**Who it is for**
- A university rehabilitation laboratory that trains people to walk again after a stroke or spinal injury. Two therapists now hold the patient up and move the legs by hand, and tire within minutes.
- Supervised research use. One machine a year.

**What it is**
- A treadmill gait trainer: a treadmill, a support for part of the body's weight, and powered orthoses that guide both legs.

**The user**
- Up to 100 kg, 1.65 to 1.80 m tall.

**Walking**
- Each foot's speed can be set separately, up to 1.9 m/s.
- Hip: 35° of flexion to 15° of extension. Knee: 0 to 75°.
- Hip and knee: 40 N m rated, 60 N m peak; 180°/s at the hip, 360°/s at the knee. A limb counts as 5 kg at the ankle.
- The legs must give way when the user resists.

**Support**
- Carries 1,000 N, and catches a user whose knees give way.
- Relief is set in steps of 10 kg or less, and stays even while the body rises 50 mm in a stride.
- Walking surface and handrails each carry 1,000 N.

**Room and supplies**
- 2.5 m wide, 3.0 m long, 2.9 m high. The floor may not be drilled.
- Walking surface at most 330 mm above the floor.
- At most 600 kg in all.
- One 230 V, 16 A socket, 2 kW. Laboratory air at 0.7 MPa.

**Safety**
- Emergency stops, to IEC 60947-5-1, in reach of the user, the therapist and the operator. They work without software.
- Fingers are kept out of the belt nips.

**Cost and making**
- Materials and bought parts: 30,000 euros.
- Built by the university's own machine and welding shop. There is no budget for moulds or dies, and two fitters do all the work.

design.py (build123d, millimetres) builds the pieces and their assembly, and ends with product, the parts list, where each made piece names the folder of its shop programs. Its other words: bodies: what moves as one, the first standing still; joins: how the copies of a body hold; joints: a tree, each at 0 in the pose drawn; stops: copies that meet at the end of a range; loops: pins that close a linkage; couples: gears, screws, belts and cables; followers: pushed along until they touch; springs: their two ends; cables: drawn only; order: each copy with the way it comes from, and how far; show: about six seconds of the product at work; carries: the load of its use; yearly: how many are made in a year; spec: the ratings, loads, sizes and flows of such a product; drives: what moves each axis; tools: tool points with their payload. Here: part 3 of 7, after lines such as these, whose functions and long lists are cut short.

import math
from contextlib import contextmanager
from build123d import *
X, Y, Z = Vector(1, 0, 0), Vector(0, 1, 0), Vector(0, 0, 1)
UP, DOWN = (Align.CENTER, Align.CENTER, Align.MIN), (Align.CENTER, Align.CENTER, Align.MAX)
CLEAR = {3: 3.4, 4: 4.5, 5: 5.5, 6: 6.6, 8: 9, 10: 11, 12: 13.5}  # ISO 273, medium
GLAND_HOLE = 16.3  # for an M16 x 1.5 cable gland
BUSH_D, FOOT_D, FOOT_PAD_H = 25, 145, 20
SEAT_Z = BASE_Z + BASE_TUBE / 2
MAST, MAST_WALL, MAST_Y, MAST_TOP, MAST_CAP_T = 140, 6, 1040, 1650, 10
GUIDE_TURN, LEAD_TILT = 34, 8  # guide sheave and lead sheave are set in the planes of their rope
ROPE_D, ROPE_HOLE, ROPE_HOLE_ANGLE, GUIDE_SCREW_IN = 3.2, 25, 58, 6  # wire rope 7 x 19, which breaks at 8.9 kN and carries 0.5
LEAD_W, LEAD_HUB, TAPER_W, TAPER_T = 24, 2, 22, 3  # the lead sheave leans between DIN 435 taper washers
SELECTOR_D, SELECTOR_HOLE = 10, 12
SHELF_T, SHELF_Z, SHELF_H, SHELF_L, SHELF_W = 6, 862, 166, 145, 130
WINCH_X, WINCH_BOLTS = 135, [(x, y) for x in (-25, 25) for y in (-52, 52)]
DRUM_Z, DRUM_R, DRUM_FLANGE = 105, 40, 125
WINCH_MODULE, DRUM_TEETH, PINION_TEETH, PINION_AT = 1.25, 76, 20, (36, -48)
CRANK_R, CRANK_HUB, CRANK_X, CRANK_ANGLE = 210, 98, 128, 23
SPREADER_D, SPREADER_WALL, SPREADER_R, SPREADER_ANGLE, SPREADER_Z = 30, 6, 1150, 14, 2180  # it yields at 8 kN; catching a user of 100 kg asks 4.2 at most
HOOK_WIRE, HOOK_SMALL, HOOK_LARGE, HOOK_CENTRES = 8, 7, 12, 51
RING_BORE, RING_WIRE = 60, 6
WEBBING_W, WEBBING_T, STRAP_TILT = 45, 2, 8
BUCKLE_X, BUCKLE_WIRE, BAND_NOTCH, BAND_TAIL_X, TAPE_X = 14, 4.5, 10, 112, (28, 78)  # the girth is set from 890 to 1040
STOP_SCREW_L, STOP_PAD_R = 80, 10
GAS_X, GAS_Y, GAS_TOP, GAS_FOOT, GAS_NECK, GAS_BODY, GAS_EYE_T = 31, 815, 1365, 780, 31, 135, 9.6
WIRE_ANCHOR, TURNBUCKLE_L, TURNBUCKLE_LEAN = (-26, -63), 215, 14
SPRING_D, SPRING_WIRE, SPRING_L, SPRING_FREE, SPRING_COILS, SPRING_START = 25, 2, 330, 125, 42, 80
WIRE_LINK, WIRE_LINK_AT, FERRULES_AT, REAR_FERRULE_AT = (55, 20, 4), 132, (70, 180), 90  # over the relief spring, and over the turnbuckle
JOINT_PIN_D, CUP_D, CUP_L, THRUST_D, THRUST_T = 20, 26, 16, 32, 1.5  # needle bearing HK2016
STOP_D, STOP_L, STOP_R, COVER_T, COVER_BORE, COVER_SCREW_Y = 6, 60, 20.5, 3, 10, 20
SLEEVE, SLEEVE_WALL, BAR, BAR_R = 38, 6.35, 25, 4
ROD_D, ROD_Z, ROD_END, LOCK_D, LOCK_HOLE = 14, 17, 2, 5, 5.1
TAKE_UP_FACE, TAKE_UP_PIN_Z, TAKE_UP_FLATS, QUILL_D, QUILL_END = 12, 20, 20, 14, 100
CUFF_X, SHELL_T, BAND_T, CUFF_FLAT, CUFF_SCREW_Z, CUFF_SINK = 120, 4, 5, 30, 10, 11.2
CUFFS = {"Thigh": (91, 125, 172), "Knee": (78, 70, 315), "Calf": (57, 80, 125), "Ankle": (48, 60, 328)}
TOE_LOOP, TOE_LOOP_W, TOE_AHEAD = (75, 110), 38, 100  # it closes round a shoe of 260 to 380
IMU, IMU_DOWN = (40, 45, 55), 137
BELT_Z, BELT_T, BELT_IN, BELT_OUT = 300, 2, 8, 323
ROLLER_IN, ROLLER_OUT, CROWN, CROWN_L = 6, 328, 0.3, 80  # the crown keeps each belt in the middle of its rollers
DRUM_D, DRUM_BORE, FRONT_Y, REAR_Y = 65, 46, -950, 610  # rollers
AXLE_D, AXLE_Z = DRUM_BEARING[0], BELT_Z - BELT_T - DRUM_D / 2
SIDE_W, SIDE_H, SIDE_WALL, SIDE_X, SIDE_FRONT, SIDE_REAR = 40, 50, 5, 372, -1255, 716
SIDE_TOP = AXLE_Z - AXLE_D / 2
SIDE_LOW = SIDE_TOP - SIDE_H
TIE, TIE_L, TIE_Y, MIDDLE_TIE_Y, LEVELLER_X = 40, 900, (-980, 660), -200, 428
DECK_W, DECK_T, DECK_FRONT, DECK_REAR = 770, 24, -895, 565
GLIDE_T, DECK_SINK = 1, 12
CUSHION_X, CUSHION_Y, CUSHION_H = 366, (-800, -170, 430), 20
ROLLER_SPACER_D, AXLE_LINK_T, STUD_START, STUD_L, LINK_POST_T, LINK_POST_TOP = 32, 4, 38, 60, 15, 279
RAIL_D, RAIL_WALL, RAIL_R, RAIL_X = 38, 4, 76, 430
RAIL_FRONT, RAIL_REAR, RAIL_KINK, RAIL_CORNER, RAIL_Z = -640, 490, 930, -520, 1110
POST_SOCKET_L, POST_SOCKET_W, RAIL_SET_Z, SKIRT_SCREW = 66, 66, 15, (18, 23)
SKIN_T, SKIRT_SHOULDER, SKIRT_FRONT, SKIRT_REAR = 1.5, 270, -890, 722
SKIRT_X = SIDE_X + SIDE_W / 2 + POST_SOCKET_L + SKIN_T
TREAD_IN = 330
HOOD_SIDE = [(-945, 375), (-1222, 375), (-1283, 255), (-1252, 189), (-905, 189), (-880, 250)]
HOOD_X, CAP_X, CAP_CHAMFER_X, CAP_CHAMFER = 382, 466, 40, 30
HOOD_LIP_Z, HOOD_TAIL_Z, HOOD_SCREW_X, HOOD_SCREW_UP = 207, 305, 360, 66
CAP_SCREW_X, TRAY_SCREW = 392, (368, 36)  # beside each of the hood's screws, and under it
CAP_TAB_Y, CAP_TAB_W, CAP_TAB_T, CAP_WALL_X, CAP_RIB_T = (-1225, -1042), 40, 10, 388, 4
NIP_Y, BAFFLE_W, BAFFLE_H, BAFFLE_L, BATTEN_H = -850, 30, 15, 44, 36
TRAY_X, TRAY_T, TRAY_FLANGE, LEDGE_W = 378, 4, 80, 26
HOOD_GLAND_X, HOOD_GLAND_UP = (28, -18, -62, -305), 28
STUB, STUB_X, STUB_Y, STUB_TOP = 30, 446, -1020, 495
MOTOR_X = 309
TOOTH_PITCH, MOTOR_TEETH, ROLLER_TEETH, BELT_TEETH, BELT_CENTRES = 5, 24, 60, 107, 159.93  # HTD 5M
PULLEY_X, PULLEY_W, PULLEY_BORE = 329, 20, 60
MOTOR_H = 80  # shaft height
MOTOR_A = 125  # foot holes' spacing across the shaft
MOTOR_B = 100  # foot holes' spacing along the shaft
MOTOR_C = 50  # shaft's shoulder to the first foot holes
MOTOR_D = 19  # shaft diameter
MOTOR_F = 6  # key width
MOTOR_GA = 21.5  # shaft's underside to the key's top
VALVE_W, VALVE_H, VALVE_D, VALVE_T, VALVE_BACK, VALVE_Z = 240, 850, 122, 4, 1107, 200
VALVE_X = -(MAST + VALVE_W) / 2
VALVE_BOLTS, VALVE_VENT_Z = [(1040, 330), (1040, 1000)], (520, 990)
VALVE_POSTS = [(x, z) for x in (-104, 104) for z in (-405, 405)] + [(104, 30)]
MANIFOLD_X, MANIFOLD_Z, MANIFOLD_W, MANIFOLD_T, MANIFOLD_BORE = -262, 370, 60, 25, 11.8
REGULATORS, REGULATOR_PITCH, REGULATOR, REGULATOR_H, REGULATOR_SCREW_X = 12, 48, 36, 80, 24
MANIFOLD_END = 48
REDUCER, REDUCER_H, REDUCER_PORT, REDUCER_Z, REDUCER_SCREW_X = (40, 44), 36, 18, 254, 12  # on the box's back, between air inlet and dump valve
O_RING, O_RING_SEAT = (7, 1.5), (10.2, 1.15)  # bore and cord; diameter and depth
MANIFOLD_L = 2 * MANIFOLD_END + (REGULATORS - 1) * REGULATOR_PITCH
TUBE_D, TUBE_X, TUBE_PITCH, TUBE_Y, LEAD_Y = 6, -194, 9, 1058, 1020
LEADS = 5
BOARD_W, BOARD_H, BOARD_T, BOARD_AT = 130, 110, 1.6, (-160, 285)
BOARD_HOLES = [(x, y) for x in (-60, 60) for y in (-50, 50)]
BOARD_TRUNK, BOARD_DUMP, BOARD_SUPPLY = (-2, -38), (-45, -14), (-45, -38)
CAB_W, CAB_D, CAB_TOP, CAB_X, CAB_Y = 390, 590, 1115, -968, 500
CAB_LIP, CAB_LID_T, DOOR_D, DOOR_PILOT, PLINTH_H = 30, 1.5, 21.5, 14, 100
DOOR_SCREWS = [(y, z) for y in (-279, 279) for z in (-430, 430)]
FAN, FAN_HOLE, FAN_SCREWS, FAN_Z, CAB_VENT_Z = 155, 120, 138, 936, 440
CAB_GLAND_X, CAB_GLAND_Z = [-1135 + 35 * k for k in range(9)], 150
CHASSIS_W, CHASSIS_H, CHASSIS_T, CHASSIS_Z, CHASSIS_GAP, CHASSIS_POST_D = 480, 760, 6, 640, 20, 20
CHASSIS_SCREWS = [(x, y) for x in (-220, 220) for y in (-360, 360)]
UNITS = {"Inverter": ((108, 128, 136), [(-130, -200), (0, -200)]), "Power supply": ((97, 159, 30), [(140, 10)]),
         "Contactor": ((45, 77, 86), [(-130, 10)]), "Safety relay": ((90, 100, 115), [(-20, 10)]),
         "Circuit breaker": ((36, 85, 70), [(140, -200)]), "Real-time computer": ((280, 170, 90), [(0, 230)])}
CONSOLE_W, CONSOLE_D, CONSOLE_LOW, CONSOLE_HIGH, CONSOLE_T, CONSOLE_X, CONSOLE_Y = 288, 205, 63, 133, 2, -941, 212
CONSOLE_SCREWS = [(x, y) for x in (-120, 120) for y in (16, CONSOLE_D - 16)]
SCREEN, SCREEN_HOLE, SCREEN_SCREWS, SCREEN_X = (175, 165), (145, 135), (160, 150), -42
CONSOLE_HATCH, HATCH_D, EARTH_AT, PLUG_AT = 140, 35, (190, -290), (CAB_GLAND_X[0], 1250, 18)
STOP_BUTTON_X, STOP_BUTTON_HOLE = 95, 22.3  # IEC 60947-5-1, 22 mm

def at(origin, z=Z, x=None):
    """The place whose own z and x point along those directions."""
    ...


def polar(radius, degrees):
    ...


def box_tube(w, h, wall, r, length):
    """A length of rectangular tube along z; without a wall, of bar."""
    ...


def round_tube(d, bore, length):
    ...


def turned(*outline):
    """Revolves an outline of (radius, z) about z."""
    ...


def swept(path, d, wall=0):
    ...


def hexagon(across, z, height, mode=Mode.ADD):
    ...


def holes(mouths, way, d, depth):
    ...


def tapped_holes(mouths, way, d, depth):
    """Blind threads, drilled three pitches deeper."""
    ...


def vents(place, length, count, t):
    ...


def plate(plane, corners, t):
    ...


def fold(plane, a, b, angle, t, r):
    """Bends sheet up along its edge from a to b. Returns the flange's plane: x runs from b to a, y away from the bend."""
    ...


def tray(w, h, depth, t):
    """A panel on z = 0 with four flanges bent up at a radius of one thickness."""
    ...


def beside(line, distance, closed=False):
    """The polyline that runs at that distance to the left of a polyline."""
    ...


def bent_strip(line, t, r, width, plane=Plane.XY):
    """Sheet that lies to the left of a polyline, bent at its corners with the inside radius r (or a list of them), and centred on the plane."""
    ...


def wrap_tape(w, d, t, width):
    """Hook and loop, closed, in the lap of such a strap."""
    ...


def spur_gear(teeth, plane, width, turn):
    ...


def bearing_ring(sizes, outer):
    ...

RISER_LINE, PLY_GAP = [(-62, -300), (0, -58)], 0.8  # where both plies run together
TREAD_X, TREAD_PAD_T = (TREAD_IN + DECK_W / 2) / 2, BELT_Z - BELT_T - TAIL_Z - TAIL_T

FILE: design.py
def tread_strip(s):
    middle = s * TREAD_X
    with BuildPart() as strip:
        bent_strip([(SKIRT_REAR + BELT_T, SIDE_LOW - BELT_Z), (SKIRT_REAR + BELT_T, 0), (SKIRT_FRONT, 0)], BELT_T, 4, DECK_W / 2 - TREAD_IN, Plane.YZ)
        holes([(s * CUSHION_X - middle, y) for y in CUSHION_Y], -Z, 15, BELT_T)  # over the deck's screws
        holes([(s * SIDE_X - middle, SKIRT_REAR, AXLE_Z - BELT_Z)], Y, 9, BELT_T)  # for the tracking screw's key
    return strip.part


def make_left_tread_strip():
    return tread_strip(1)


def make_right_tread_strip():
    return tread_strip(-1)


SKIRT_LINE = [(SKIRT_X, SIDE_LOW - SKIN_T), (SKIRT_X, SKIRT_SHOULDER), (DECK_W / 2 + 1, BELT_Z)]


def side_cover():
    slope = (Vector(SKIRT_LINE[1]) - SKIRT_LINE[2]).normalized()
    bent_strip([(SKIRT_X - 18, SIDE_LOW - SKIN_T), *SKIRT_LINE], SKIN_T, SKIN_T, SKIRT_REAR - SKIRT_FRONT, Plane.XZ.offset(-(SKIRT_FRONT + SKIRT_REAR) / 2))
    with Locations((SKIRT_X, TIE_Y[1] - TIE, SIDE_LOW + SKIN_T)):  # the lip ends before the foot tie
        Box(2 * TIE, 4 * TIE, TIE, align=(Align.CENTER, Align.MIN, Align.MAX), mode=Mode.SUBTRACT)
    holes([(RAIL_X + SKIRT_SCREW[0], y + s * SKIRT_SCREW[1], SIDE_LOW) for y in (RAIL_FRONT, RAIL_REAR) for s in (-1, 1)], -Z, CLEAR[4], SKIN_T)
    holes([(SKIRT_X, y, SIDE_LOW + SIDE_H / 2) for y in (RAIL_FRONT, RAIL_REAR)], -X, CLEAR[6], SKIN_T)
    top = Plane((RAIL_X, 0, SKIRT_SHOULDER + (RAIL_X - SKIRT_X) * slope.Y / slope.X), x_dir=(slope.X, 0, slope.Y), z_dir=(-slope.Y, 0, slope.X))
    with BuildSketch(top) as openings:
        with Locations((0.3, RAIL_FRONT), (0.3, RAIL_REAR)):
            SlotCenterToCenter(4, RAIL_D + 1)
    extrude(openings.sketch, amount=-SKIN_T, mode=Mode.SUBTRACT)


def make_left_side_cover():
    with BuildPart() as cover:
        side_cover()
    return cover.part


def make_right_side_cover():
    with BuildPart() as cover:
        side_cover()
        mirror(about=Plane.YZ, mode=Mode.REPLACE)
    return cover.part


def make_cover_end():
    with BuildPart() as end:
        plate(Plane.XY, [(x - SKIRT_X, z - SIDE_LOW) for x, z in [*SKIRT_LINE[1:], (SKIRT_LINE[2][0], SIDE_LOW + SKIN_T), (SKIRT_X, SIDE_LOW + SKIN_T)]], SKIN_T)
    return end.part


def at_height(a, b, z):
    return a + (b - a) * ((z - a.Y) / (b.Y - a.Y))


HOOD_LINE = beside(HOOD_SIDE, -CAP_CHAMFER, closed=True)
CHIN_UP = (HOOD_LINE[2] - HOOD_LINE[3]).normalized()  # the sloping face under the hood's nose
CHIN_FOOT = at_height(*beside(HOOD_LINE[2:4], SKIN_T), HOOD_LINE[3].Y)
CHIN = Plane((0, CHIN_FOOT.X, CHIN_FOOT.Y), x_dir=X, z_dir=(0, -CHIN_UP.Y, CHIN_UP.X))
CHIN_SCREWS = [(s * x, up, t) for s in (-1, 1) for x, up, t in ((HOOD_SCREW_X, HOOD_SCREW_UP, SKIN_T), (CAP_SCREW_X, HOOD_SCREW_UP, SKIN_T), (*TRAY_SCREW, 0))]
BROW_UP = (HOOD_LINE[1] - HOOD_LINE[2]).normalized()  # the sloping face over it
BROW = Plane((0, HOOD_LINE[2].X, HOOD_LINE[2].Y), x_dir=X, z_dir=(0, -BROW_UP.Y, BROW_UP.X))
KEY_SWITCH_AT = BROW.from_local_coords((-HOOD_X - 18, 70))
MOTOR_Z = HOOD_LINE[3].Y + TRAY_T
MOTOR_Y = FRONT_Y - math.sqrt(BELT_CENTRES ** 2 - (AXLE_Z - MOTOR_Z - MOTOR_H) ** 2)
TRAY_EARTH_AT = (62, MOTOR_Y + 60)
MOTOR_FEET = [(s * (MOTOR_X - MOTOR_C - x), MOTOR_Y + k * MOTOR_A / 2) for s in (1, -1) for x in (0, MOTOR_B) for k in (-1, 1)]  # IEC 80 B3


def make_hood():
    tail, lip = at_height(HOOD_LINE[0], HOOD_LINE[5], HOOD_TAIL_Z), at_height(HOOD_LINE[2], HOOD_LINE[3], HOOD_LIP_Z)
    with BuildPart() as hood:
        bent_strip([tail, *HOOD_LINE[:3], lip], SKIN_T, SKIN_T, 2 * HOOD_X, Plane.YZ)
        holes([CHIN.from_local_coords((s * HOOD_SCREW_X, HOOD_SCREW_UP)) for s in (-1, 1)], CHIN.z_dir, CLEAR[4], SKIN_T)
    return hood.part


def hood_cap():
    """The side plate; on five of its edges a chamfer and a band are bent up, and their mitres are welded."""
    t, gap = SKIN_T, 0.3
    angle, slant = math.degrees(math.atan2(CAP_CHAMFER_X, CAP_CHAMFER)), math.hypot(CAP_CHAMFER_X, CAP_CHAMFER)
    first, second = (2 * t * math.tan(math.radians(a / 2)) for a in (angle, 90 - angle))  # setbacks of the two bends
    side = Plane((CAP_X, 0, 0), x_dir=-Y, z_dir=-X)
    outline = [Vector(-y, z) for y, z in HOOD_SIDE[::-1]]
    face, rim = beside(outline, first, True), beside(outline, t - CAP_CHAMFER, True)
    plate(side, face, t)
    for k, cut_a, cut_b in ((1, 113, 0), (2, 0, 0), (3, 0, 0), (4, 0, 0), (5, 0, 58)):  # shortened for the foot and the side cover
        n = (k + 1) % len(outline)
        along = (face[n] - face[k]).normalized()
        a, b = face[k] + along * (cut_a + gap), face[n] - along * (cut_b + gap)
        width = (b - a).length
        left = 0 if cut_b else (face[n] - rim[n]).dot(along) + gap
        right = width if cut_a else width + (face[k] - rim[k]).dot(along) - gap
        chamfer_plane, run = fold(side, a, b, angle, t, t), slant - first - second
        plate(chamfer_plane, [(0, 0), (width, 0), (right, run), (left, run)], t)
        band_plane, run = fold(chamfer_plane, (right, run), (left, run), 90 - angle, t, t), CAP_X - CAP_CHAMFER_X - HOOD_X - 1 - second
        plate(band_plane, [(0, 0), (right - left, 0), (right - left, run), (0, run)], t)
    holes([CHIN.from_local_coords((CAP_SCREW_X, HOOD_SCREW_UP))], CHIN.z_dir, CLEAR[4], t)


def make_left_hood_cap():
    with BuildPart() as cap:
        hood_cap()
    return cap.part


def make_right_hood_cap():
    with BuildPart() as cap:
        hood_cap()
        mirror(about=Plane.YZ, mode=Mode.REPLACE)
        holes([KEY_SWITCH_AT], -BROW.z_dir, GLAND_HOLE, SKIN_T)
    return cap.part


def make_nip_guard():
    rear, z = NIP_Y, SIDE_LOW - 10
    with BuildPart() as guard:
        bent_strip([(TIE_Y[0] + TIE / 2, z), (rear, z), (rear, SIDE_TOP + CUSHION_H - 6)], SKIN_T, SKIN_T, 2 * SIDE_X - SIDE_W - 2, Plane.YZ)
        with Locations(*[(s * (BELT_IN + BELT_OUT) / 2, rear, BELT_Z - DRUM_D - 2 * BELT_T - 4) for s in (-1, 1)]):  # the belts return through these notches
            Box(BELT_OUT - BELT_IN + 8, 10, DRUM_D, align=UP, mode=Mode.SUBTRACT)
        with Locations((0, rear, BELT_Z - BELT_T - GLIDE_T - DECK_T - BATTEN_H - 4)):  # the tongue between them ends under the deck's batten
            Box(2 * BELT_IN, 10, DRUM_D, align=UP, mode=Mode.SUBTRACT)
    return guard.part


def make_cap_tab():
    reach, half = CAP_X - SKIN_T - CUSHION_X, CAP_TAB_W / 2
    with BuildPart() as tab:
        plate(Plane.XY, [(-10, -half), (reach, -half), (reach, half), (-10, half)], CAP_TAB_T)
        Hole(CLEAR[5] / 2)
    return tab.part


def make_cap_wall():
    """Keeps fingers that come up beside the foot away from the belt drive."""
    low, front, rear = SIDE_TOP + CAP_TAB_T, CAP_TAB_Y[1] - CAP_TAB_W / 2, SKIRT_FRONT - 2
    inside = beside(HOOD_LINE, SKIN_T, closed=True)
    with BuildPart() as wall:
        plate(Plane.XY, [(front, low), (rear, low), (rear, HOOD_TAIL_Z), at_height(inside[0], inside[5], HOOD_TAIL_Z) - X * 2, inside[0] - X * 2, (front, inside[0].Y)], SKIN_T)
    return wall.part


def make_cap_rib():
    """Shuts the cap off round the side beam, and takes a push on the hood post down to the tab."""
    low, top, wall, beam = HOOD_LINE[3].Y, HOOD_LINE[0].Y, CAP_WALL_X + SKIN_T, SIDE_X + SIDE_W / 2 + 2
    inner, edge = TRAY_X + 2, CAP_X - CAP_CHAMFER_X
    inside = beside([(inner, low), (edge, low), (CAP_X, low + CAP_CHAMFER), (CAP_X, top - CAP_CHAMFER), (edge, top), (wall, top)], SKIN_T)
    with BuildPart() as rib:
        with BuildSketch() as outline:
            Polygon(*inside, (wall, SIDE_TOP + CAP_TAB_T), (beam, SIDE_TOP), (beam, SIDE_LOW - 2), (inner, SIDE_LOW - 2), align=None)
            fillet(outline.vertices(), 3)
        extrude(amount=CAP_RIB_T / 2, both=True)
    return rib.part


def make_beam_baffle():
    """Fills the slot under the deck's corner, between nip guard and cap wall."""
    with BuildPart() as baffle:
        Box(BAFFLE_W, BAFFLE_H, BAFFLE_L, align=UP)
    return baffle.part


def make_deck_batten():
    """Shuts the inside of the belts' loops, in line with the nip guard."""
    with BuildPart() as batten:
        Box(DECK_T, BATTEN_H, 2 * ROLLER_OUT - 4)
    return batten.part


def make_hood_ledge():
    with BuildPart() as ledge:
        box_tube(LEDGE_W, 260, 0, 3, SKIN_T)
    return ledge.part


STUB_FOOT = HOOD_SIDE[0][1] + (CAP_X - STUB_X) * CAP_CHAMFER / CAP_CHAMFER_X


def make_hood_post():
    with BuildPart() as post:
        box_tube(STUB, STUB, 2, 4, STUB_TOP - STUB_FOOT + STUB)
        split(bisect_by=Plane((0, 0, STUB), z_dir=(CAP_CHAMFER, 0, CAP_CHAMFER_X)))
        holes([(STUB / 2, 0, STUB + 10)], -X, 5, 2)
    return post.part


def make_motor_tray():
    t = TRAY_T
    angle = math.degrees(math.atan2(CHIN_UP.Y, -CHIN_UP.X))
    setback = 2 * t * math.tan(math.radians(angle / 2))
    x, front, rear = TRAY_X - 2 * t, CHIN_FOOT.X + setback, TIE_Y[0] - TIE / 2
    with BuildPart() as part:
        floor = Plane.XY.offset(MOTOR_Z - t)
        plate(floor, [(-x, front), (x, front), (x, rear), (-x, rear)], t)
        chin, ear, run = fold(floor, (-x, front), (x, front), angle, t, t), CAP_SCREW_X + 10 - x, TRAY_FLANGE - setback
        plate(chin, [(-ear, 0), (2 * x + ear, 0), (2 * x + ear, run), (-ear, run)], t)
        for a, b in (((x, front + 1), (x, rear)), ((-x, rear), (-x, front + 1))):
            length, rise = math.dist(a, b), SIDE_LOW - MOTOR_Z - t
            plate(fold(floor, a, b, 90, t, t), [(0, 0), (length, 0), (length, rise), (0, rise)], t)
        with BuildSketch(floor):  # the motors slide to tighten their belts
            with Locations(*MOTOR_FEET):
                SlotCenterToCenter(12, CLEAR[8], rotation=90)
            with Locations((0, MOTOR_Y)):
                with GridLocations(16, 0, 7, 1):
                    SlotCenterToCenter(120, 7, rotation=90)  # air for their fans
        extrude(amount=t, mode=Mode.SUBTRACT)
        holes([(*TRAY_EARTH_AT, MOTOR_Z)], -Z, 4, t)
        holes([CHIN.from_local_coords((gland, HOOD_GLAND_UP)) for gland in HOOD_GLAND_X], -CHIN.z_dir, GLAND_HOLE, t)
        holes([CHIN.from_local_coords(seat[:2]) for seat in CHIN_SCREWS], -CHIN.z_dir, 4, t)
    return part.part


# ---------------------------------------------------------------- Valve box and cabinet

VALVE_PLACE = at((VALVE_X, VALVE_BACK, VALVE_Z + VALVE_H / 2), -Y)
MANIFOLD_SCREWS = [(MANIFOLD_X + s * REGULATOR_SCREW_X, MANIFOLD_Z + z) for s in (-1, 1) for z in (15, MANIFOLD_L - 15)]
GROMMET_AT, GROMMET_HOLE = Vector(TUBE_X + (REGULATORS - 1) * TUBE_PITCH / 2, (TUBE_Y + LEAD_Y) / 2, VALVE_Z + VALVE_H), (116, 56)
VALVE_GLAND_X = (BOARD_AT[0], BOARD_AT[0] + BOARD_SUPPLY[0])
AIR_INLET_AT = Vector(MANIFOLD_X, VALVE_BACK - VALVE_T - REDUCER_PORT, VALVE_Z)
REDUCER_SCREWS = [(MANIFOLD_X + s * REDUCER_SCREW_X, VALVE_BACK, REDUCER_Z) for s in (-1, 1)]


def make_valve_box():
    local = lambda x, y, z: (x - VALVE_X, z - VALVE_Z - VALVE_H / 2, VALVE_BACK - y)
    with BuildPart() as box:
        tray(VALVE_W, VALVE_H, VALVE_D, VALVE_T)
        holes(VALVE_POSTS, Z, 4, VALVE_T)
        holes([local(x, VALVE_BACK, z) for x, z in MANIFOLD_SCREWS], Z, 4, VALVE_T)
        holes([local(BOARD_AT[0] + x, VALVE_BACK, BOARD_AT[1] + y) for x, y in BOARD_HOLES], Z, 3, VALVE_T)
        holes([local(-MAST / 2, y, z) for y, z in VALVE_BOLTS], -X, CLEAR[6], VALVE_T)
        with BuildSketch(at(local(*GROMMET_AT), -Y)):
            RectangleRounded(*GROMMET_HOLE, 3)
        extrude(amount=VALVE_T, mode=Mode.SUBTRACT)
        holes([local(x, LEAD_Y, VALVE_Z) for x in VALVE_GLAND_X] + [local(*AIR_INLET_AT)], Y, GLAND_HOLE, VALVE_T)
        holes([local(*screw) for screw in REDUCER_SCREWS], Z, CLEAR[4], VALVE_T)
        for z in VALVE_VENT_Z:  # the valves' exhaust and heat leave through the back
            vents(at(local(BOARD_AT[0], VALVE_BACK, z)), 100, 5, VALVE_T)
    return box.part


def make_tube_grommet():
    with BuildPart() as grommet:
        box_tube(GROMMET_HOLE[0] + 20, GROMMET_HOLE[1] + 20, 0, 8, 2)
        holes([(TUBE_X + k * TUBE_PITCH - GROMMET_AT.X, TUBE_Y - GROMMET_AT.Y) for k in range(REGULATORS)], Z, TUBE_D, 2)
        holes([(TUBE_X + k * 2 * TUBE_PITCH - GROMMET_AT.X, LEAD_Y - GROMMET_AT.Y) for k in range(LEADS)], Z, 3, 2)
    return grommet.part


def make_valve_box_lid():
    with BuildPart() as lid:
        box_tube(VALVE_W, VALVE_H, 0, 4, SKIN_T)
        holes(VALVE_POSTS, Z, CLEAR[4], SKIN_T)
    return lid.part


def make_manifold():
    stations = [MANIFOLD_END + k * REGULATOR_PITCH for k in range(REGULATORS)]
    with BuildPart() as manifold:
        box_tube(MANIFOLD_W, MANIFOLD_T, 0, 0, MANIFOLD_L)
        holes([(0, 0, 0)], Z, MANIFOLD_BORE, MANIFOLD_L)
        holes([(0, 0, 0)], Z, 13.16, 12)  # G1/4
        holes([(0, 0, MANIFOLD_L)], -Z, 13.16, 12)
        holes([(0, -MANIFOLD_T / 2, z) for z in stations], Y, 5.5, MANIFOLD_T / 2)
        holes([(0, -MANIFOLD_T / 2, z) for z in stations], Y, *O_RING_SEAT)
        tapped_holes([(s * REGULATOR_SCREW_X, -MANIFOLD_T / 2, z) for s in (-1, 1) for z in stations], Y, 4, 10)
        holes([(x - MANIFOLD_X, -MANIFOLD_T / 2, z - MANIFOLD_Z) for x, z in MANIFOLD_SCREWS], Y, CLEAR[4], MANIFOLD_T)
    return manifold.part


def make_interface_board():
    with BuildPart() as board:
        Box(BOARD_W, BOARD_H, BOARD_T, align=UP)
        holes(BOARD_HOLES, Z, 3.2, BOARD_T)
    return board.part


CAB_H = CAB_TOP - PLINTH_H - 2 * CAB_LID_T
CAB_Z = (CAB_TOP + PLINTH_H) / 2


def make_cabinet_shell():
    x, y = CAB_W / 2, CAB_D / 2
    with BuildPart() as shell:
        bent_strip([(-x, CAB_LIP - y), (-x, -y), (x, -y), (x, y), (-x, y), (-x, y - CAB_LIP)], SKIN_T, SKIN_T, CAB_H)
        with Locations(at((0, -y, FAN_Z - CAB_Z), Y)):
            Box(FAN_HOLE, FAN_HOLE, 10, mode=Mode.SUBTRACT)
            with GridLocations(FAN_SCREWS, FAN_SCREWS, 2, 2):
                Cylinder(CLEAR[4] / 2, 10, mode=Mode.SUBTRACT)
        holes([(gland - CAB_X, y, CAB_GLAND_Z - CAB_Z) for gland in CAB_GLAND_X], -Y, GLAND_HOLE, SKIN_T)
        holes([(-x, *screw) for screw in DOOR_SCREWS], X, DOOR_PILOT + 0.2, SKIN_T)
        for s in (-1, 1):  # the fan's air leaves behind the inverters
            vents(at((s * FAN / 2, y, CAB_VENT_Z - CAB_Z), -Y), FAN_HOLE, 14, SKIN_T)
    return shell.part


def make_cabinet_floor():
    with BuildPart() as floor:
        box_tube(CAB_W, CAB_D, 0, 3, CAB_LID_T)
    return floor.part


def make_cabinet_roof():
    with BuildPart() as roof:
        box_tube(CAB_W, CAB_D, 0, 3, CAB_LID_T)
        holes([(CONSOLE_X - CAB_X + x, CONSOLE_Y - CAB_Y + y) for x, y in CONSOLE_SCREWS], Z, CLEAR[4], CAB_LID_T)
        holes([(CONSOLE_X - CAB_X, CONSOLE_Y - CAB_Y + CONSOLE_HATCH)], Z, HATCH_D, CAB_LID_T)
    return roof.part


def make_cabinet_panel():
    with BuildPart() as panel:
        tray(CAB_D, CAB_H, DOOR_D, SKIN_T)
        holes(DOOR_SCREWS, Z, CLEAR[6], SKIN_T)
    return panel.part


def make_plinth_half():
    x, y = CAB_W / 2 - 4, CAB_D / 2 - 6
    with BuildPart() as plinth:
        bent_strip([(0.5, -y), (x, -y), (x, y), (0.5, y)], CAB_LID_T, CAB_LID_T, PLINTH_H)
    return plinth.part


def make_chassis_post():
    with BuildPart() as post:
        round_tube(CHASSIS_POST_D, 6, CHASSIS_GAP)
    return post.part

def make_panel_post():
    """Its pilot finds a hole in the shell's lip, and is welded from behind."""
    r, high = CHASSIS_POST_D / 2, DOOR_D - SKIN_T
    with BuildPart() as post:
        turned((3, 0), (r, 0), (r, high), (DOOR_PILOT / 2, high), (DOOR_PILOT / 2, high + 3), (3, high + 3))
    return post.part


def unit_screws(unit):
    (_, height, _), places = UNITS[unit]
    return [(x, y + s * (height / 2 + 6)) for x, y in places for s in (-1, 1)]


def make_chassis_plate():
    with BuildPart() as chassis:
        box_tube(CHASSIS_W, CHASSIS_H, 0, 5, CHASSIS_T)
        holes(CHASSIS_SCREWS, Z, CLEAR[6], CHASSIS_T)
        holes([screw for unit in UNITS for screw in unit_screws(unit)], Z, 4, CHASSIS_T)
        holes([EARTH_AT], Z, 6, CHASSIS_T)
    return chassis.part


CONSOLE_LINE = [(CONSOLE_D, 0), (CONSOLE_D, CONSOLE_HIGH), (0, CONSOLE_LOW), (0, 0)]
DESK = Plane((0, CONSOLE_D / 2, (CONSOLE_LOW + CONSOLE_HIGH) / 2), x_dir=X, z_dir=(0, CONSOLE_LOW - CONSOLE_HIGH, CONSOLE_D))


def make_console_desk():
    with BuildPart() as desk:
        bent_strip([(CONSOLE_D - 26, 0), *CONSOLE_LINE, (26, 0)], CONSOLE_T, CONSOLE_T, CONSOLE_W, Plane.YZ)
        with BuildSketch(DESK):
            with Locations((SCREEN_X, 0)):
                Rectangle(*SCREEN_HOLE)
                with GridLocations(*SCREEN_SCREWS, 2, 2):
                    Circle(CLEAR[4] / 2)
            with Locations((STOP_BUTTON_X, 0)):
                Circle(STOP_BUTTON_HOLE / 2)
        extrude(amount=-CONSOLE_T, mode=Mode.SUBTRACT)
        holes(CONSOLE_SCREWS, Z, 5.4, CONSOLE_T)  # for M4 self-clinching nuts
    return desk.part


def make_console_side():
    with BuildPart() as side:
        with BuildSketch() as outline:
            Polygon(*CONSOLE_LINE, align=None)
            fillet(outline.vertices(), 2 * CONSOLE_T)
        extrude(amount=CONSOLE_T)
    return side.part


# ---------------------------------------------------------------- Bought parts

def shank(d, length):
    return [(0, -length), (d / 2 - 0.5, -length), (d / 2, 0.5 - length)]


def make_cap_screw(d, length):
    head, key = {3: (5.5, 2.5), 4: (7, 3), 5: (8.5, 4), 6: (10, 5), 8: (13, 6), 10: (16, 8)}[d]
    with BuildPart() as screw:
        turned(*shank(d, length), (d / 2, 0), (head / 2, 0), (head / 2, 0.9 * d), (0.45 * head, d), (0, d))
        hexagon(key, 0.45 * d, d, Mode.SUBTRACT)
    return screw.part


def make_button_screw(d, length):
    head, key = {3: (5.7, 2), 4: (7.6, 2.5), 5: (9.5, 3), 6: (10.5, 4), 8: (14, 5)}[d]
    with BuildPart() as screw:
        turned(*shank(d, length), (d / 2, 0), (head / 2, 0), (head / 2, 0.08 * d), (0.45 * head, 0.22 * d), (0.3 * head, 0.45 * d), (0, 0.55 * d))
        hexagon(key, 0.15 * d, d, Mode.SUBTRACT)
    return screw.part


def make_countersunk_screw(d, length):
    with BuildPart() as screw:
        turned(*shank(d, length), (d / 2, -0.62 * d), (1.12 * d, 0), (0, 0))
        hexagon({5: 3, 6: 4}[d], -0.44 * d, d, Mode.SUBTRACT)
    return screw.part


def make_hex_bolt(d, length):
    across, height = {6: (10, 4), 8: (13, 5.3), 10: (16, 6.4), 12: (18, 7.5)}[d]
    with BuildPart() as bolt:
        turned(*shank(d, length), (d / 2, 0), (0, 0))
        hexagon(across, 0, height)
    return bolt.part


def make_set_screw(d, length):
    with BuildPart() as screw:
        turned(*shank(d, length), (d / 2, 0), (0, 0))
        hexagon(d / 2, -0.4 * d, d, Mode.SUBTRACT)
    return screw.part


def make_nut(d, across, height):
    r, edge = across / 2, 0.08 * across
    with BuildPart() as nut:
        turned((d / 2, 0), (r - 0.1, 0), (1.2 * r, edge), (1.2 * r, height - edge), (r - 0.1, height), (d / 2, height))
        hexagon(across, 0, height, Mode.INTERSECT)
    return nut.part


def make_lock_nut(d, across, height, insert):
    with BuildPart() as nut:
        add(make_nut(d, across, height))
        turned((d / 2, height), (0.47 * across, height), (0.4 * across, height + insert), (d / 2, height + insert))
    return nut.part


def make_washer(d, bore, t):
    with BuildPart() as washer:
        round_tube(d, bore, t)
    return washer.part


def make_taper_washer():
    """The middle of its sloping face lies at the origin; it is thick toward +x."""
    half = TAPER_W / 2
    rise = half * math.tan(math.radians(LEAD_TILT))
    with BuildPart() as washer:
        plate(Plane.XZ.offset(-half), [(-half, -TAPER_T), (half, -TAPER_T), (half, rise), (-half, -rise)], TAPER_W)
        Hole(CLEAR[10] / 2)
    return washer.part


def make_circlip(groove, outside, t):
    with BuildPart() as clip:
        round_tube(outside, groove, t)
        Box(outside, 0.15 * groove, 3 * t, align=(Align.MIN, Align.CENTER, Align.CENTER), mode=Mode.SUBTRACT)
    return clip.part


def make_dowel(d, length):
    with BuildPart() as pin:
        Cylinder(d / 2, length, align=UP)
        chamfer(pin.edges().filter_by(GeomType.CIRCLE), 0.1 * min(d, length))
    return pin.part


def make_bearing_ring(sizes, outer):
    with BuildPart() as ring:
        bearing_ring(sizes, outer)
    return ring.part


def make_needle_cup():
    with BuildPart() as cup:
        Cylinder(CUP_D / 2, CUP_L)
        fillet(cup.edges().filter_by(GeomType.CIRCLE), 0.8)
        Cylinder(CUP_D / 2 - 1, CUP_L - 2, mode=Mode.SUBTRACT)
        Hole(JOINT_PIN_D / 2 + 0.4)
    return cup.part


def make_needle_cage():
    middle = JOINT_PIN_D / 2 + 1
    with BuildPart() as cage:
        Cylinder(middle + 0.5, CUP_L - 2.2)
        Hole(middle - 0.4)
        with PolarLocations(middle, 26):
            Cylinder(0.99, CUP_L - 3.4)
    return cage.part


def make_flanged_bush():
    with BuildPart() as bush:
        turned((6, -11), (6.8, -11), (7.03, -10.4), (7.03, 0), (10, 0), (10, 1), (6, 1))
    return bush.part


def make_shoulder_screw():
    with BuildPart() as screw:
        turned(*shank(6, 9), (3, 0), (4, 0), (4, 10), (6.5, 10), (6.5, 15.5), (0, 15.5))
        hexagon(4, 12, 4, Mode.SUBTRACT)
    return screw.part


def make_standoff(d, length, stud):
    with BuildPart() as post:
        hexagon(d + 3, 0, length)
        Cylinder(d / 2, stud, align=DOWN)
        holes([Z * length], -Z, d, 2.5 * d)
    return post.part


def make_tube_plug(size, wall, cap, depth):
    with BuildPart() as plug:
        box_tube(size, size, 0, 4, cap)
        chamfer(plug.edges().group_by(Axis.Z)[-1], 1.5)
        with BuildSketch():
            RectangleRounded(size - 2 * wall + 0.06, size - 2 * wall + 0.06, 2.1)
            Rectangle(size - 2 * wall - 4, size - 2 * wall - 4, mode=Mode.SUBTRACT)
        extrude(amount=-depth)
    return plug.part


def make_post_cap():
    with BuildPart() as cap:
        box_tube(SLEEVE + 4, SLEEVE + 4, 0, 4, 20)
        fillet(cap.edges().group_by(Axis.Z)[-1], 3)
        with BuildSketch():
            RectangleRounded(SLEEVE, SLEEVE, 2)
        extrude(amount=5, mode=Mode.SUBTRACT)
    return cap.part


def make_spreader_plug():
    r, spigot = SPREADER_D / 2, SPREADER_D / 2 - SPREADER_WALL + 0.02
    with BuildPart() as plug:
        turned((0, -6), (spigot, -6), (spigot, 0), (r, 0), (r, 3), (r - 3, 5), (0, 5))
    return plug.part


def make_foot_stud():
    r = FOOT_D / 2 - 12
    with BuildPart() as stud:
        turned((0, FOOT_PAD_H - 3), (r, FOOT_PAD_H - 3), (r, FOOT_PAD_H + 1), (14, FOOT_PAD_H + 7), (11, FOOT_PAD_H + 12), (11, 60), (8, 60), (8, SEAT_Z - 4), (0, SEAT_Z - 4))
    return stud.part


def make_foot_pad():
    r = FOOT_D / 2
    with BuildPart() as pad:
        turned((0, 0), (r - 2, 0), (r, 2), (r, FOOT_PAD_H - 3), (r - 3, FOOT_PAD_H), (r - 12, FOOT_PAD_H), (r - 12, FOOT_PAD_H - 3), (0, FOOT_PAD_H - 3))
    return pad.part


def make_leveller():
    with BuildPart() as foot:
        turned((0, 0), (20, 0), (20, 9), (11, 14), (8, 14), (8, 75), (0, 75))
    return foot.part


def make_stop_screw():
    """The centre of its pad's dome lies at the origin."""
    with BuildPart() as screw:
        Sphere(STOP_PAD_R, arc_size2=0, align=DOWN)
        turned((0, 0), (STOP_PAD_R, 0), (STOP_PAD_R, 2), (6, 2), (6, STOP_SCREW_L), (0, STOP_SCREW_L))
        hexagon(6, STOP_SCREW_L - 6, 6, Mode.SUBTRACT)
    return screw.part


def make_star_knob(stud):
    with BuildPart() as knob:
        with BuildSketch(Plane.XY.offset(10)) as star:
            Circle(16)
            with PolarLocations(20, 6, 30):
                Circle(7, mode=Mode.SUBTRACT)
            fillet(star.vertices(), 1.5)
        extrude(amount=11)
        turned(*shank(6, stud), (3, 0), (6, 0), (7, 10), (0, 10))
    return knob.part


def make_index_plunger(thread):
    with BuildPart() as plunger:
        turned((0, -thread - 5), (3, -thread - 5), (3, -thread), (6, -thread), (6, 26), (8, 26), (8, 40), (13, 46), (13, 54), (9, 58), (0, 58))
        hexagon(17, 0, 8)
    return plunger.part


def make_selector_pin():
    with BuildPart() as pin:
        turned((0, -90), (4, -90), (SELECTOR_D / 2, -88), (SELECTOR_D / 2, 3), (8, 3), (8, 6), (6, 12), (0, 12))
        with Locations((0, 0, 20)):
            Sphere(11)
    return pin.part


def make_ball_lock_pin():
    with BuildPart() as pin:
        with BuildSketch(Plane.XY.offset(2)):
            SlotOverall(32, 12)
        extrude(amount=13)
        fillet(pin.edges().filter_by(Plane.XY), 1.5)
        turned(*shank(LOCK_D, TAKE_UP_FLATS + 6), (LOCK_D / 2, 0), (4.5, 0), (4.5, 3), (3, 3), (3, 18.5), (0, 18.5))  # its button lets the balls in
        with Locations(*[(s * 2.05, 0, -TAKE_UP_FLATS - 0.8) for s in (-1, 1)]):
            Sphere(0.8)
    return pin.part


def make_eye_bolt(d):
    with BuildPart() as bolt:
        turned(*shank(d, 1.7 * d), (d / 2, 0), (1.25 * d, 0), (d, 0.8 * d), (0, 0.8 * d))
        with Locations((0, 0, 2.25 * d)):
            Torus(1.75 * d, 0.49 * d, rotation=(90, 0, 0))
    return bolt.part


def make_turnbuckle():
    with BuildPart() as turnbuckle:
        Torus(8, 2.5, rotation=(0, 90, 0))
        turned((0, 8), (2.2, 8), (2.2, 14), (3, 14), (3, 55), (7, 62), (7, 170), (3, 177), (3, TURNBUCKLE_L), (0, TURNBUCKLE_L))
    return turnbuckle.part


def hook_line():
    lean = math.degrees(math.asin((HOOK_LARGE - HOOK_SMALL) / HOOK_CENTRES))
    with BuildLine() as line:
        small = CenterArc((0, 0), HOOK_SMALL + HOOK_WIRE / 2, lean, 180 - 2 * lean)
        large = CenterArc((0, -HOOK_CENTRES), HOOK_LARGE + HOOK_WIRE / 2, 180 - lean, 180 + 2 * lean)
        Line(small @ 1, large @ 0)
    return Plane.YZ * line.wire(), Plane.YZ * Edge.make_line(small @ 0, large @ 1)


def make_snap_hook():
    body, _ = hook_line()
    with BuildPart() as hook:
        swept(body, HOOK_WIRE)
    return hook.part


def make_hook_gate():
    _, opening = hook_line()
    with BuildPart() as gate:
        swept(opening, HOOK_WIRE + 1)
    return gate.part


def make_harness_ring():
    with BuildPart() as ring:
        Torus((RING_BORE + RING_WIRE) / 2, RING_WIRE / 2, rotation=(90, 0, 0))
    return ring.part


def make_strap_adjuster(width):
    with BuildPart() as buckle:
        Box(width + 13, 32, 12)
        fillet(buckle.edges().filter_by(Axis.X), 3)
        Box(width, 32, 2 * WEBBING_T + PLY_GAP, mode=Mode.SUBTRACT)
        with Locations((0, -8, 6)):
            Box(width, 16, 4, mode=Mode.SUBTRACT)
    return buckle.part


def make_buckle_hook(height):
    """One half of the buckle for a band of that height: a bar for the band, and two hooks that take the other half's middle bar at x = 0."""
    inside, slot = height / 2 - BAND_NOTCH + 0.5, BUCKLE_WIRE + 0.1
    with BuildPart() as hook:
        with BuildSketch(Plane.XY.offset(inside), Plane.XY.offset(-inside - 3)):
            SlotCenterPoint((BUCKLE_X / 2, 0), (BUCKLE_X, 0), 12)
            SlotCenterPoint((2.5, 0), (5, 0), slot, mode=Mode.SUBTRACT)
            SlotCenterPoint((5, -5), (5, 0), slot, mode=Mode.SUBTRACT)
        extrude(amount=3)
        with Locations((BUCKLE_X, 0)):
            Cylinder(BUCKLE_WIRE / 2, 2 * inside)
    return hook.part


def make_buckle_eye(height):
    inside = height / 2 - BAND_NOTCH + 4
    with BuildPart() as eye:
        with BuildSketch(Plane.XY.offset(inside), Plane.XY.offset(-inside - 3)):
            SlotCenterPoint((-BUCKLE_X / 2, 0), (0, 0), 8)
        extrude(amount=3)
        with Locations((0, 0), (-BUCKLE_X, 0)):
            Cylinder(BUCKLE_WIRE / 2, 2 * inside)
    return eye.part


def make_hook_tape(height):
    """Hook and loop, closed."""
    with BuildPart() as tape:
        Box(TAPE_X[1] - TAPE_X[0], BUCKLE_WIRE, height - 2 * BAND_NOTCH)
    return tape.part


def make_cuff_tape(cuff, width):
    d = 2 * CUFFS[cuff][0]
    with BuildPart() as tape:
        wrap_tape(d, d, BAND_T, width)
    return tape.part


def make_toe_tape():
    with BuildPart() as tape:
        wrap_tape(*TOE_LOOP, WEBBING_T, TOE_LOOP_W)
    return tape.part


def make_spring_end():
    """The spring's loop lies in the slot and pulls on the cross pin."""
    with BuildPart() as fork:
        turned((0, -9), (5, -9), (6, -8), (6, 4), (3, 10), (3, 25), (0, 25))
        with Locations((0, 0, -9)):
            Box(14, SPRING_WIRE + 1, 11, align=UP, mode=Mode.SUBTRACT)
        with Locations(at((0, 0, -SPRING_WIRE / 2 - 2.6), Y)):
            Cylinder(2.5, 20.3)
    return fork.part


def make_wire_link():
    length, width, wire = WIRE_LINK
    with BuildPart() as link:
        with BuildSketch(mode=Mode.PRIVATE) as middle:
            SlotOverall(length - wire, width - wire)
        swept(middle.wire(), wire)
        with Locations(at(Y * (width - wire) / 2, X)):  # its screw gate
            Cylinder(wire - 0.5, 14)
    return link.part


def gas_spring_eye():
    with Locations(at(X * -GAS_EYE_T / 2, X)):
        round_tube(16, 8.1, GAS_EYE_T)
    with Locations((0, 0, 6)):
        Cylinder(4.5, GAS_NECK - 5, align=UP)


def make_gas_spring_tube():
    with BuildPart() as tube:
        gas_spring_eye()
        turned(*[(r, GAS_NECK + z) for r, z in ((0, 0), (8, 0), (11, 3), (11, GAS_BODY), (5.05, GAS_BODY), (5.05, 5), (0, 5))])
    return tube.part


def make_gas_spring_rod():
    length = GAS_TOP - GAS_FOOT - GAS_NECK - 25
    with BuildPart() as rod:
        gas_spring_eye()
        turned((0, GAS_NECK), (6, GAS_NECK), (6, length - 130), (5, length - 130), (5, length), (0, length))
    return rod.part


WINCH_SIDES = (-48, 44)  # faces toward -x of its side plates, which are 4 thick


def make_winch_frame():
    with BuildPart() as frame:
        Box(96, SHELF_W, 4, align=UP)
        for x in WINCH_SIDES:
            with BuildSketch(Plane.YZ.offset(x)) as side:
                Polygon((-SHELF_W / 2, 0), (SHELF_W / 2, 0), (SHELF_W / 2, 70), (22, DRUM_Z + 25), (-22, DRUM_Z + 25), (-SHELF_W / 2, 25), align=None)
                fillet(side.vertices().group_by(Axis.Y)[-1], 18)
            extrude(amount=4)
        holes([(60, 0, DRUM_Z), (60, PINION_AT[0], DRUM_Z + PINION_AT[1])], -X, 14.1, 120)
        holes(WINCH_BOLTS, Z, CLEAR[8], 4)
    return frame.part


def make_winch_cover():
    with BuildPart() as cover:
        for grow, depth, mode in ((2, 40, Mode.ADD), (0, 38, Mode.SUBTRACT)):
            with BuildSketch(Plane.YZ.offset(WINCH_SIDES[1] + 4)):
                with Locations((2, DRUM_Z - 8)):
                    RectangleRounded(116 + 2 * grow, 126 + 2 * grow, 22 + grow)
            extrude(amount=depth, mode=mode)
        holes([(100, PINION_AT[0], DRUM_Z + PINION_AT[1])], -X, 14.5, 30)
        with Locations(at((WINCH_SIDES[1] + 44, 7, DRUM_Z + 37), X)):  # the head of its screw
            Cylinder(4.5, 3, align=UP)
    return cover.part


MESH_ANGLE = math.degrees(math.atan2(PINION_AT[1], PINION_AT[0]))


def make_winch_drum():
    r, core = DRUM_FLANGE / 2, DRUM_R - ROPE_D / 2
    with BuildPart() as drum:
        turned((0, -52), (7, -52), (7, -43.8), (14, -43.8), (14, -38), (r, -38), (r, -35), (core, -35), (core, 35), (r, 35), (r, 38), (14, 38), (14, 43.8), (7, 43.8), (7, 54), (0, 54))
        spur_gear(DRUM_TEETH, Plane.XY.offset(52), 12, MESH_ANGLE)
    return drum.part


def make_winch_crank():
    hub, tip = Z * CRANK_HUB, Vector(*polar(CRANK_R, 90 - CRANK_ANGLE), CRANK_X - 10)
    with BuildPart() as crank:
        turned((0, -52), (10, -52), (10, -48.2), (7, -48.2), (7, 90), (16, 90), (16, CRANK_HUB + 8), (9, CRANK_HUB + 8), (9, CRANK_HUB + 18), (0, CRANK_HUB + 18))
        spur_gear(PINION_TEETH, Plane.XY.offset(48.2), 17, MESH_ANGLE + 180 + 180 / PINION_TEETH)
        with BuildSketch(Plane((hub + tip) / 2, x_dir=tip - hub, z_dir=(tip - hub).cross(Z.cross(tip)))):
            SlotCenterToCenter((tip - hub).length, 24)
        extrude(amount=5)
        with Locations(tip + Z * 2):
            Cylinder(9, 8, align=UP)
    return crank.part


def make_winch_grip():
    with BuildPart() as grip:
        turned((0, 0), (15, 0), (15, 5), (12, 8), (12, 92), (17, 96), (17, 102), (0, 104))
    return grip.part


def make_walking_belt():
    with BuildPart() as belt:
        with BuildSketch():
            SlotCenterToCenter(REAR_Y - FRONT_Y, DRUM_D + 2 * BELT_T)
            SlotCenterToCenter(REAR_Y - FRONT_Y, DRUM_D, mode=Mode.SUBTRACT)
        extrude(amount=(BELT_OUT - BELT_IN) / 2, both=True)
    return belt.part


def make_deck_cushion():
    with BuildPart() as cushion:
        turned(*shank(6, 18), (3, 0), (12.5, 0), (12.5, CUSHION_H), (3, CUSHION_H), (3, CUSHION_H - 6), (0, CUSHION_H - 6))
    return cushion.part


SMALL_PITCH_R, LARGE_PITCH_R = (teeth * TOOTH_PITCH / (2 * math.pi) for teeth in (MOTOR_TEETH, ROLLER_TEETH))
BELT_LEAN = math.degrees(math.asin((LARGE_PITCH_R - SMALL_PITCH_R) / BELT_CENTRES))


def belt_line(outward):
    """The toothed belt's loop from the top of the motor pulley, at that distance outside the pitch line."""
    with BuildLine() as line:
        small = CenterArc((0, 0), SMALL_PITCH_R + outward, 90 + BELT_LEAN, 180 - 2 * BELT_LEAN)
        run = PolarLine(small @ 1, polar(BELT_CENTRES, BELT_LEAN)[0], -BELT_LEAN)
        large = CenterArc((BELT_CENTRES, 0), LARGE_PITCH_R + outward, -90 - BELT_LEAN, 180 + 2 * BELT_LEAN)
        back = Line(large @ 1, small @ 0)
    return Wire([small, run, large, back])


def make_toothed_belt():
    pitch_line = belt_line(0)
    with BuildPart() as belt:
        teeth = [pitch_line @ ((k + u) / BELT_TEETH % 1) + Z.cross(pitch_line % ((k + u) / BELT_TEETH % 1)) * depth
                 for k in range(BELT_TEETH) for u, depth in ((-0.3, 0.5), (-0.16, 2.3), (0.16, 2.3), (0.3, 0.5))]
        extrude(Face(belt_line(1.2), [Wire.make_polygon(teeth)]), amount=7.5, both=True)
    return belt.part


def make_toothed_pulley(teeth, bore):
    r, half = teeth * TOOTH_PITCH / (2 * math.pi) - 0.57, PULLEY_W / 2
    with BuildPart() as pulley:
        turned((bore / 2, -half), (r + 3, -half), (r + 3, 1.5 - half), (r, 1.5 - half), (r, half - 1.5), (r + 3, half - 1.5), (r + 3, half), (bore / 2, half))
        with BuildSketch():
            with PolarLocations(r - 0.6, teeth):
                Circle(1.6)
        extrude(amount=half - 1.5, both=True, mode=Mode.SUBTRACT)
        if teeth == MOTOR_TEETH:  # DIN 6885 keyway
            with Locations(Rot(0, 0, -BELT_LEAN - BELT_SLOPE)):
                Box(MOTOR_F, MOTOR_GA - MOTOR_D / 2 + 0.3, PULLEY_W, align=(Align.CENTER, Align.MIN, Align.CENTER), mode=Mode.SUBTRACT)
            holes([(0, 0)], -X, 4, r + 1)  # for the set screw
    return pulley.part


BELT_SLOPE = math.degrees(math.asin((AXLE_Z - MOTOR_Z - MOTOR_H) / BELT_CENTRES))


def make_hatch_grommet():
    r, t = HATCH_D / 2, CAB_LID_T
    with BuildPart() as grommet:
        turned((14, 2.2), (21, 2.2), (21, 0), (r, 0), (r, -t), (21, -t), (21, -t - 2.2), (14, -t - 2.2))
    return grommet.part


LUG_THICK, LUG_REACH, LOCK_WASHER_T = 0.8, 16, 0.7


def make_earth_lug(d):
    with BuildPart() as lug:
        with BuildSketch():
            Circle(d / 2 + 2.5)
            Rectangle(LUG_REACH, 4, align=(Align.MIN, Align.CENTER))
            Circle(d / 2 + 0.2, mode=Mode.SUBTRACT)
        extrude(amount=LUG_THICK)
        with Locations(at((LUG_REACH, 0, 2.3), -X)):
            round_tube(4.5, 2.5, 6)
    return lug.part


def make_clinch_nut():
    with BuildPart() as nut:
        turned((2, -0.9), (2.7, -0.9), (2.7, 0), (3.95, 0), (3.95, 2), (2, 2))
    return nut.part


def make_link_stud():
    with BuildPart() as stud:
        Cylinder(4, STUD_L, align=DOWN)
    return stud.part


def make_cable_gland(largest):
    with BuildPart() as gland:
        turned((0, -11), (8, -11), (8, 0), (9.5, 0), (9.5, 16), (7, 21), (0, 21))
        hexagon(20, 0, 4)
        Hole(largest / 2 + 0.1)
    return gland.part


def make_air_inlet():
    with BuildPart() as inlet:
        turned((0, -16), (8, -16), (8, 0), (6, 0), (6, 14), (4.8, 15), (4.8, 17), (6, 18), (5, 28), (0, 28))
        hexagon(20, 0, 6)
        Hole(4.1)
    return inlet.part


def make_key_switch():
    with BuildPart() as switch:
        turned((0, -30), (8, -30), (8, 0), (13, 0), (12, 4), (0, 4))
        with Locations((0, 0, 4)):
            Box(2, 10, 6, mode=Mode.SUBTRACT)
    return switch.part


def make_angle_sensor():
    with BuildPart() as sensor:
        with BuildSketch():
            SlotCenterToCenter(2 * COVER_SCREW_Y, 11)
            Circle(14)
        extrude(amount=2)
        Cylinder(10, 12, align=UP)
        holes([(s * COVER_SCREW_Y, 0) for s in (-1, 1)], Z, CLEAR[4], 2)
    return sensor.part


def make_inertial_sensor():
    with BuildPart() as sensor:
        box_tube(*IMU[:2], 0, 3, IMU[2])
        holes([(0, s * 15) for s in (-1, 1)], Z, 4, 8)
        holes([(IMU[0] / 2 - 12, 0, IMU[2])], -Z, 12, 8)
    return sensor.part


def make_sensor_plug():
    with BuildPart() as plug:
        turned((0, -7), (6, -7), (6, 4), (7.5, 4), (7.5, 22), (0, 22))
        with Locations(at((0, 0, 15), Y)):
            Cylinder(5, 24, align=UP)
    return plug.part


ELBOW_H, ELBOW_REACH = 12, 19


def make_air_elbow():
    with BuildPart() as elbow:
        turned((0, -4), (2.5, -4), (2.5, 3), (5.2, 3), (5.2, ELBOW_H + 5.5), (0, ELBOW_H + 5.5))
        hexagon(8, 0, 3)
        with Locations(at(Z * ELBOW_H, X)):
            Cylinder(5, ELBOW_REACH, align=UP)
        holes([Z * -4], Z, 2.8, ELBOW_H + 6)
        holes([(ELBOW_REACH, 0, ELBOW_H)], -X, TUBE_D + 0.1, ELBOW_REACH)
    return elbow.part


PORT_H = VALVE_BACK - VALVE_T - MANIFOLD_T - TUBE_Y


def make_o_ring():
    with BuildPart() as ring:
        Torus(sum(O_RING) / 2, O_RING[1] / 2)
    return ring.part


def make_regulator():
    with BuildPart() as regulator:
        box_tube(MANIFOLD_W, REGULATOR, 0, 3, 5)
        box_tube(REGULATOR, REGULATOR, 0, 3, REGULATOR_H)
        holes([(s * REGULATOR_SCREW_X, 0) for s in (-1, 1)], Z, CLEAR[4], 5)
        holes([(0, 0)], Z, 5.5, PORT_H + 3)
        holes([(REGULATOR / 2, 0, PORT_H)], -X, 5, REGULATOR / 2)
        holes([(REGULATOR / 2, 0, PORT_H)], -X, 9.73, 8)  # G1/8
    return regulator.part


def make_sensor_tee():
    with BuildPart() as tee:
        turned((0, -6), (4.86, -6), (4.86, 0), (6.5, 0), (6.5, 28), (0, 28))
        with Locations(at(Z * 14, X)):
            Cylinder(6, 16, align=UP)
        Hole(TUBE_D / 2 + 0.05)
        holes([(16, 0, 14)], -X, TUBE_D, 16)
    return tee.part


def make_pressure_sensor():
    with BuildPart() as sensor:
        turned((0, -11), (3, -11), (3, 0), (6.5, 0), (6.5, 24), (0, 24))
    return sensor.part


def make_relief_valve():
    with BuildPart() as valve:
        turned((0, -8), (6.58, -8), (6.58, 0), (8, 0), (8, 26), (6, 28), (6, 34), (0, 34))
        hexagon(17, 0, 8)
    return valve.part


def make_pressure_reducer():
    with BuildPart() as reducer:
        box_tube(*REDUCER, 0, 3, REDUCER_H)
        with Locations((0, 0, REDUCER_H)):
            Cylinder(15, 34, align=UP)  # its knob
        holes([(0, -REDUCER[1] / 2, REDUCER_PORT)], Y, 8.2, REDUCER[1])
        holes([(s * REDUCER_SCREW_X, 0) for s in (-1, 1)], Z, 4, 10)
    return reducer.part


def make_dump_valve():
    with BuildPart() as valve:
        turned((0, -10), (6.58, -10), (6.58, 0), (9, 0), (9, 8), (0, 8))
        with Locations((0, 0, 8)):
            Box(36, 22, 50, align=UP)
        with Locations((0, 35, 33)):
            Box(28, 48, 30)  # coil
        Hole(4.1)
    return valve.part


def make_unit(unit):
    """A case for the chassis plate, with two ears, cooling slots and a row of terminals."""
    (w, h, d), _ = UNITS[unit]
    with BuildPart() as case:
        box_tube(w, h, 0, 2, d)
        box_tube(18, h + 24, 0, 3, 3)
        holes([(0, s * (h / 2 + 6)) for s in (-1, 1)], Z, CLEAR[4], 3)
        with Locations((0, h / 4, d)):
            with GridLocations(0, 6, 1, 4):
                Box(w - 12, 2.5, 4, mode=Mode.SUBTRACT)
        with Locations((0, 8 - h / 2, d)):
            with GridLocations(7, 0, min(w // 9, 10), 1):
                Box(5, 5, 8, mode=Mode.SUBTRACT)
    return case.part


def make_filter_fan():
    with BuildPart() as fan:
        box_tube(FAN, FAN, 0, 6, 14)
        chamfer(fan.edges().group_by(Axis.Z)[-1], 3)
        with Locations((0, 0, 14)):
            with GridLocations(0, 10, 1, 13):
                Box(FAN_HOLE + 4, 5, 16, rotation=(30, 0, 0), mode=Mode.SUBTRACT)  # louvres
        Box(FAN_HOLE - 1, FAN_HOLE - 1, 40, align=DOWN)
        holes([Z * -40], Z, FAN_HOLE - 6, 48)
        with Locations((0, 0, -22)):
            Cylinder(22, 32)
            with PolarLocations(39, 7):
                Box(38, 26, 2, rotation=(35, 0, 0))
        with GridLocations(FAN_SCREWS, FAN_SCREWS, 2, 2):
            Cylinder(2, 9, align=UP, mode=Mode.SUBTRACT)
    return fan.part


def make_touch_panel():
    with BuildPart() as panel:
        box_tube(*SCREEN, 0, 5, 9)
        chamfer(panel.edges().group_by(Axis.Z)[-1], 2)
        Box(SCREEN_HOLE[0] - 1, SCREEN_HOLE[1] - 1, 35, align=DOWN)
        with Locations((0, 0, 9)):
            Box(120, 95, 4, mode=Mode.SUBTRACT)
        with GridLocations(*SCREEN_SCREWS, 2, 2):
            Cylinder(2, 7, align=UP, mode=Mode.SUBTRACT)
    return panel.part


def make_touch_glass():
    with BuildPart() as glass:
        with Locations((0, 0, 7)):
            Box(120, 95, 1, align=UP)
    return glass.part
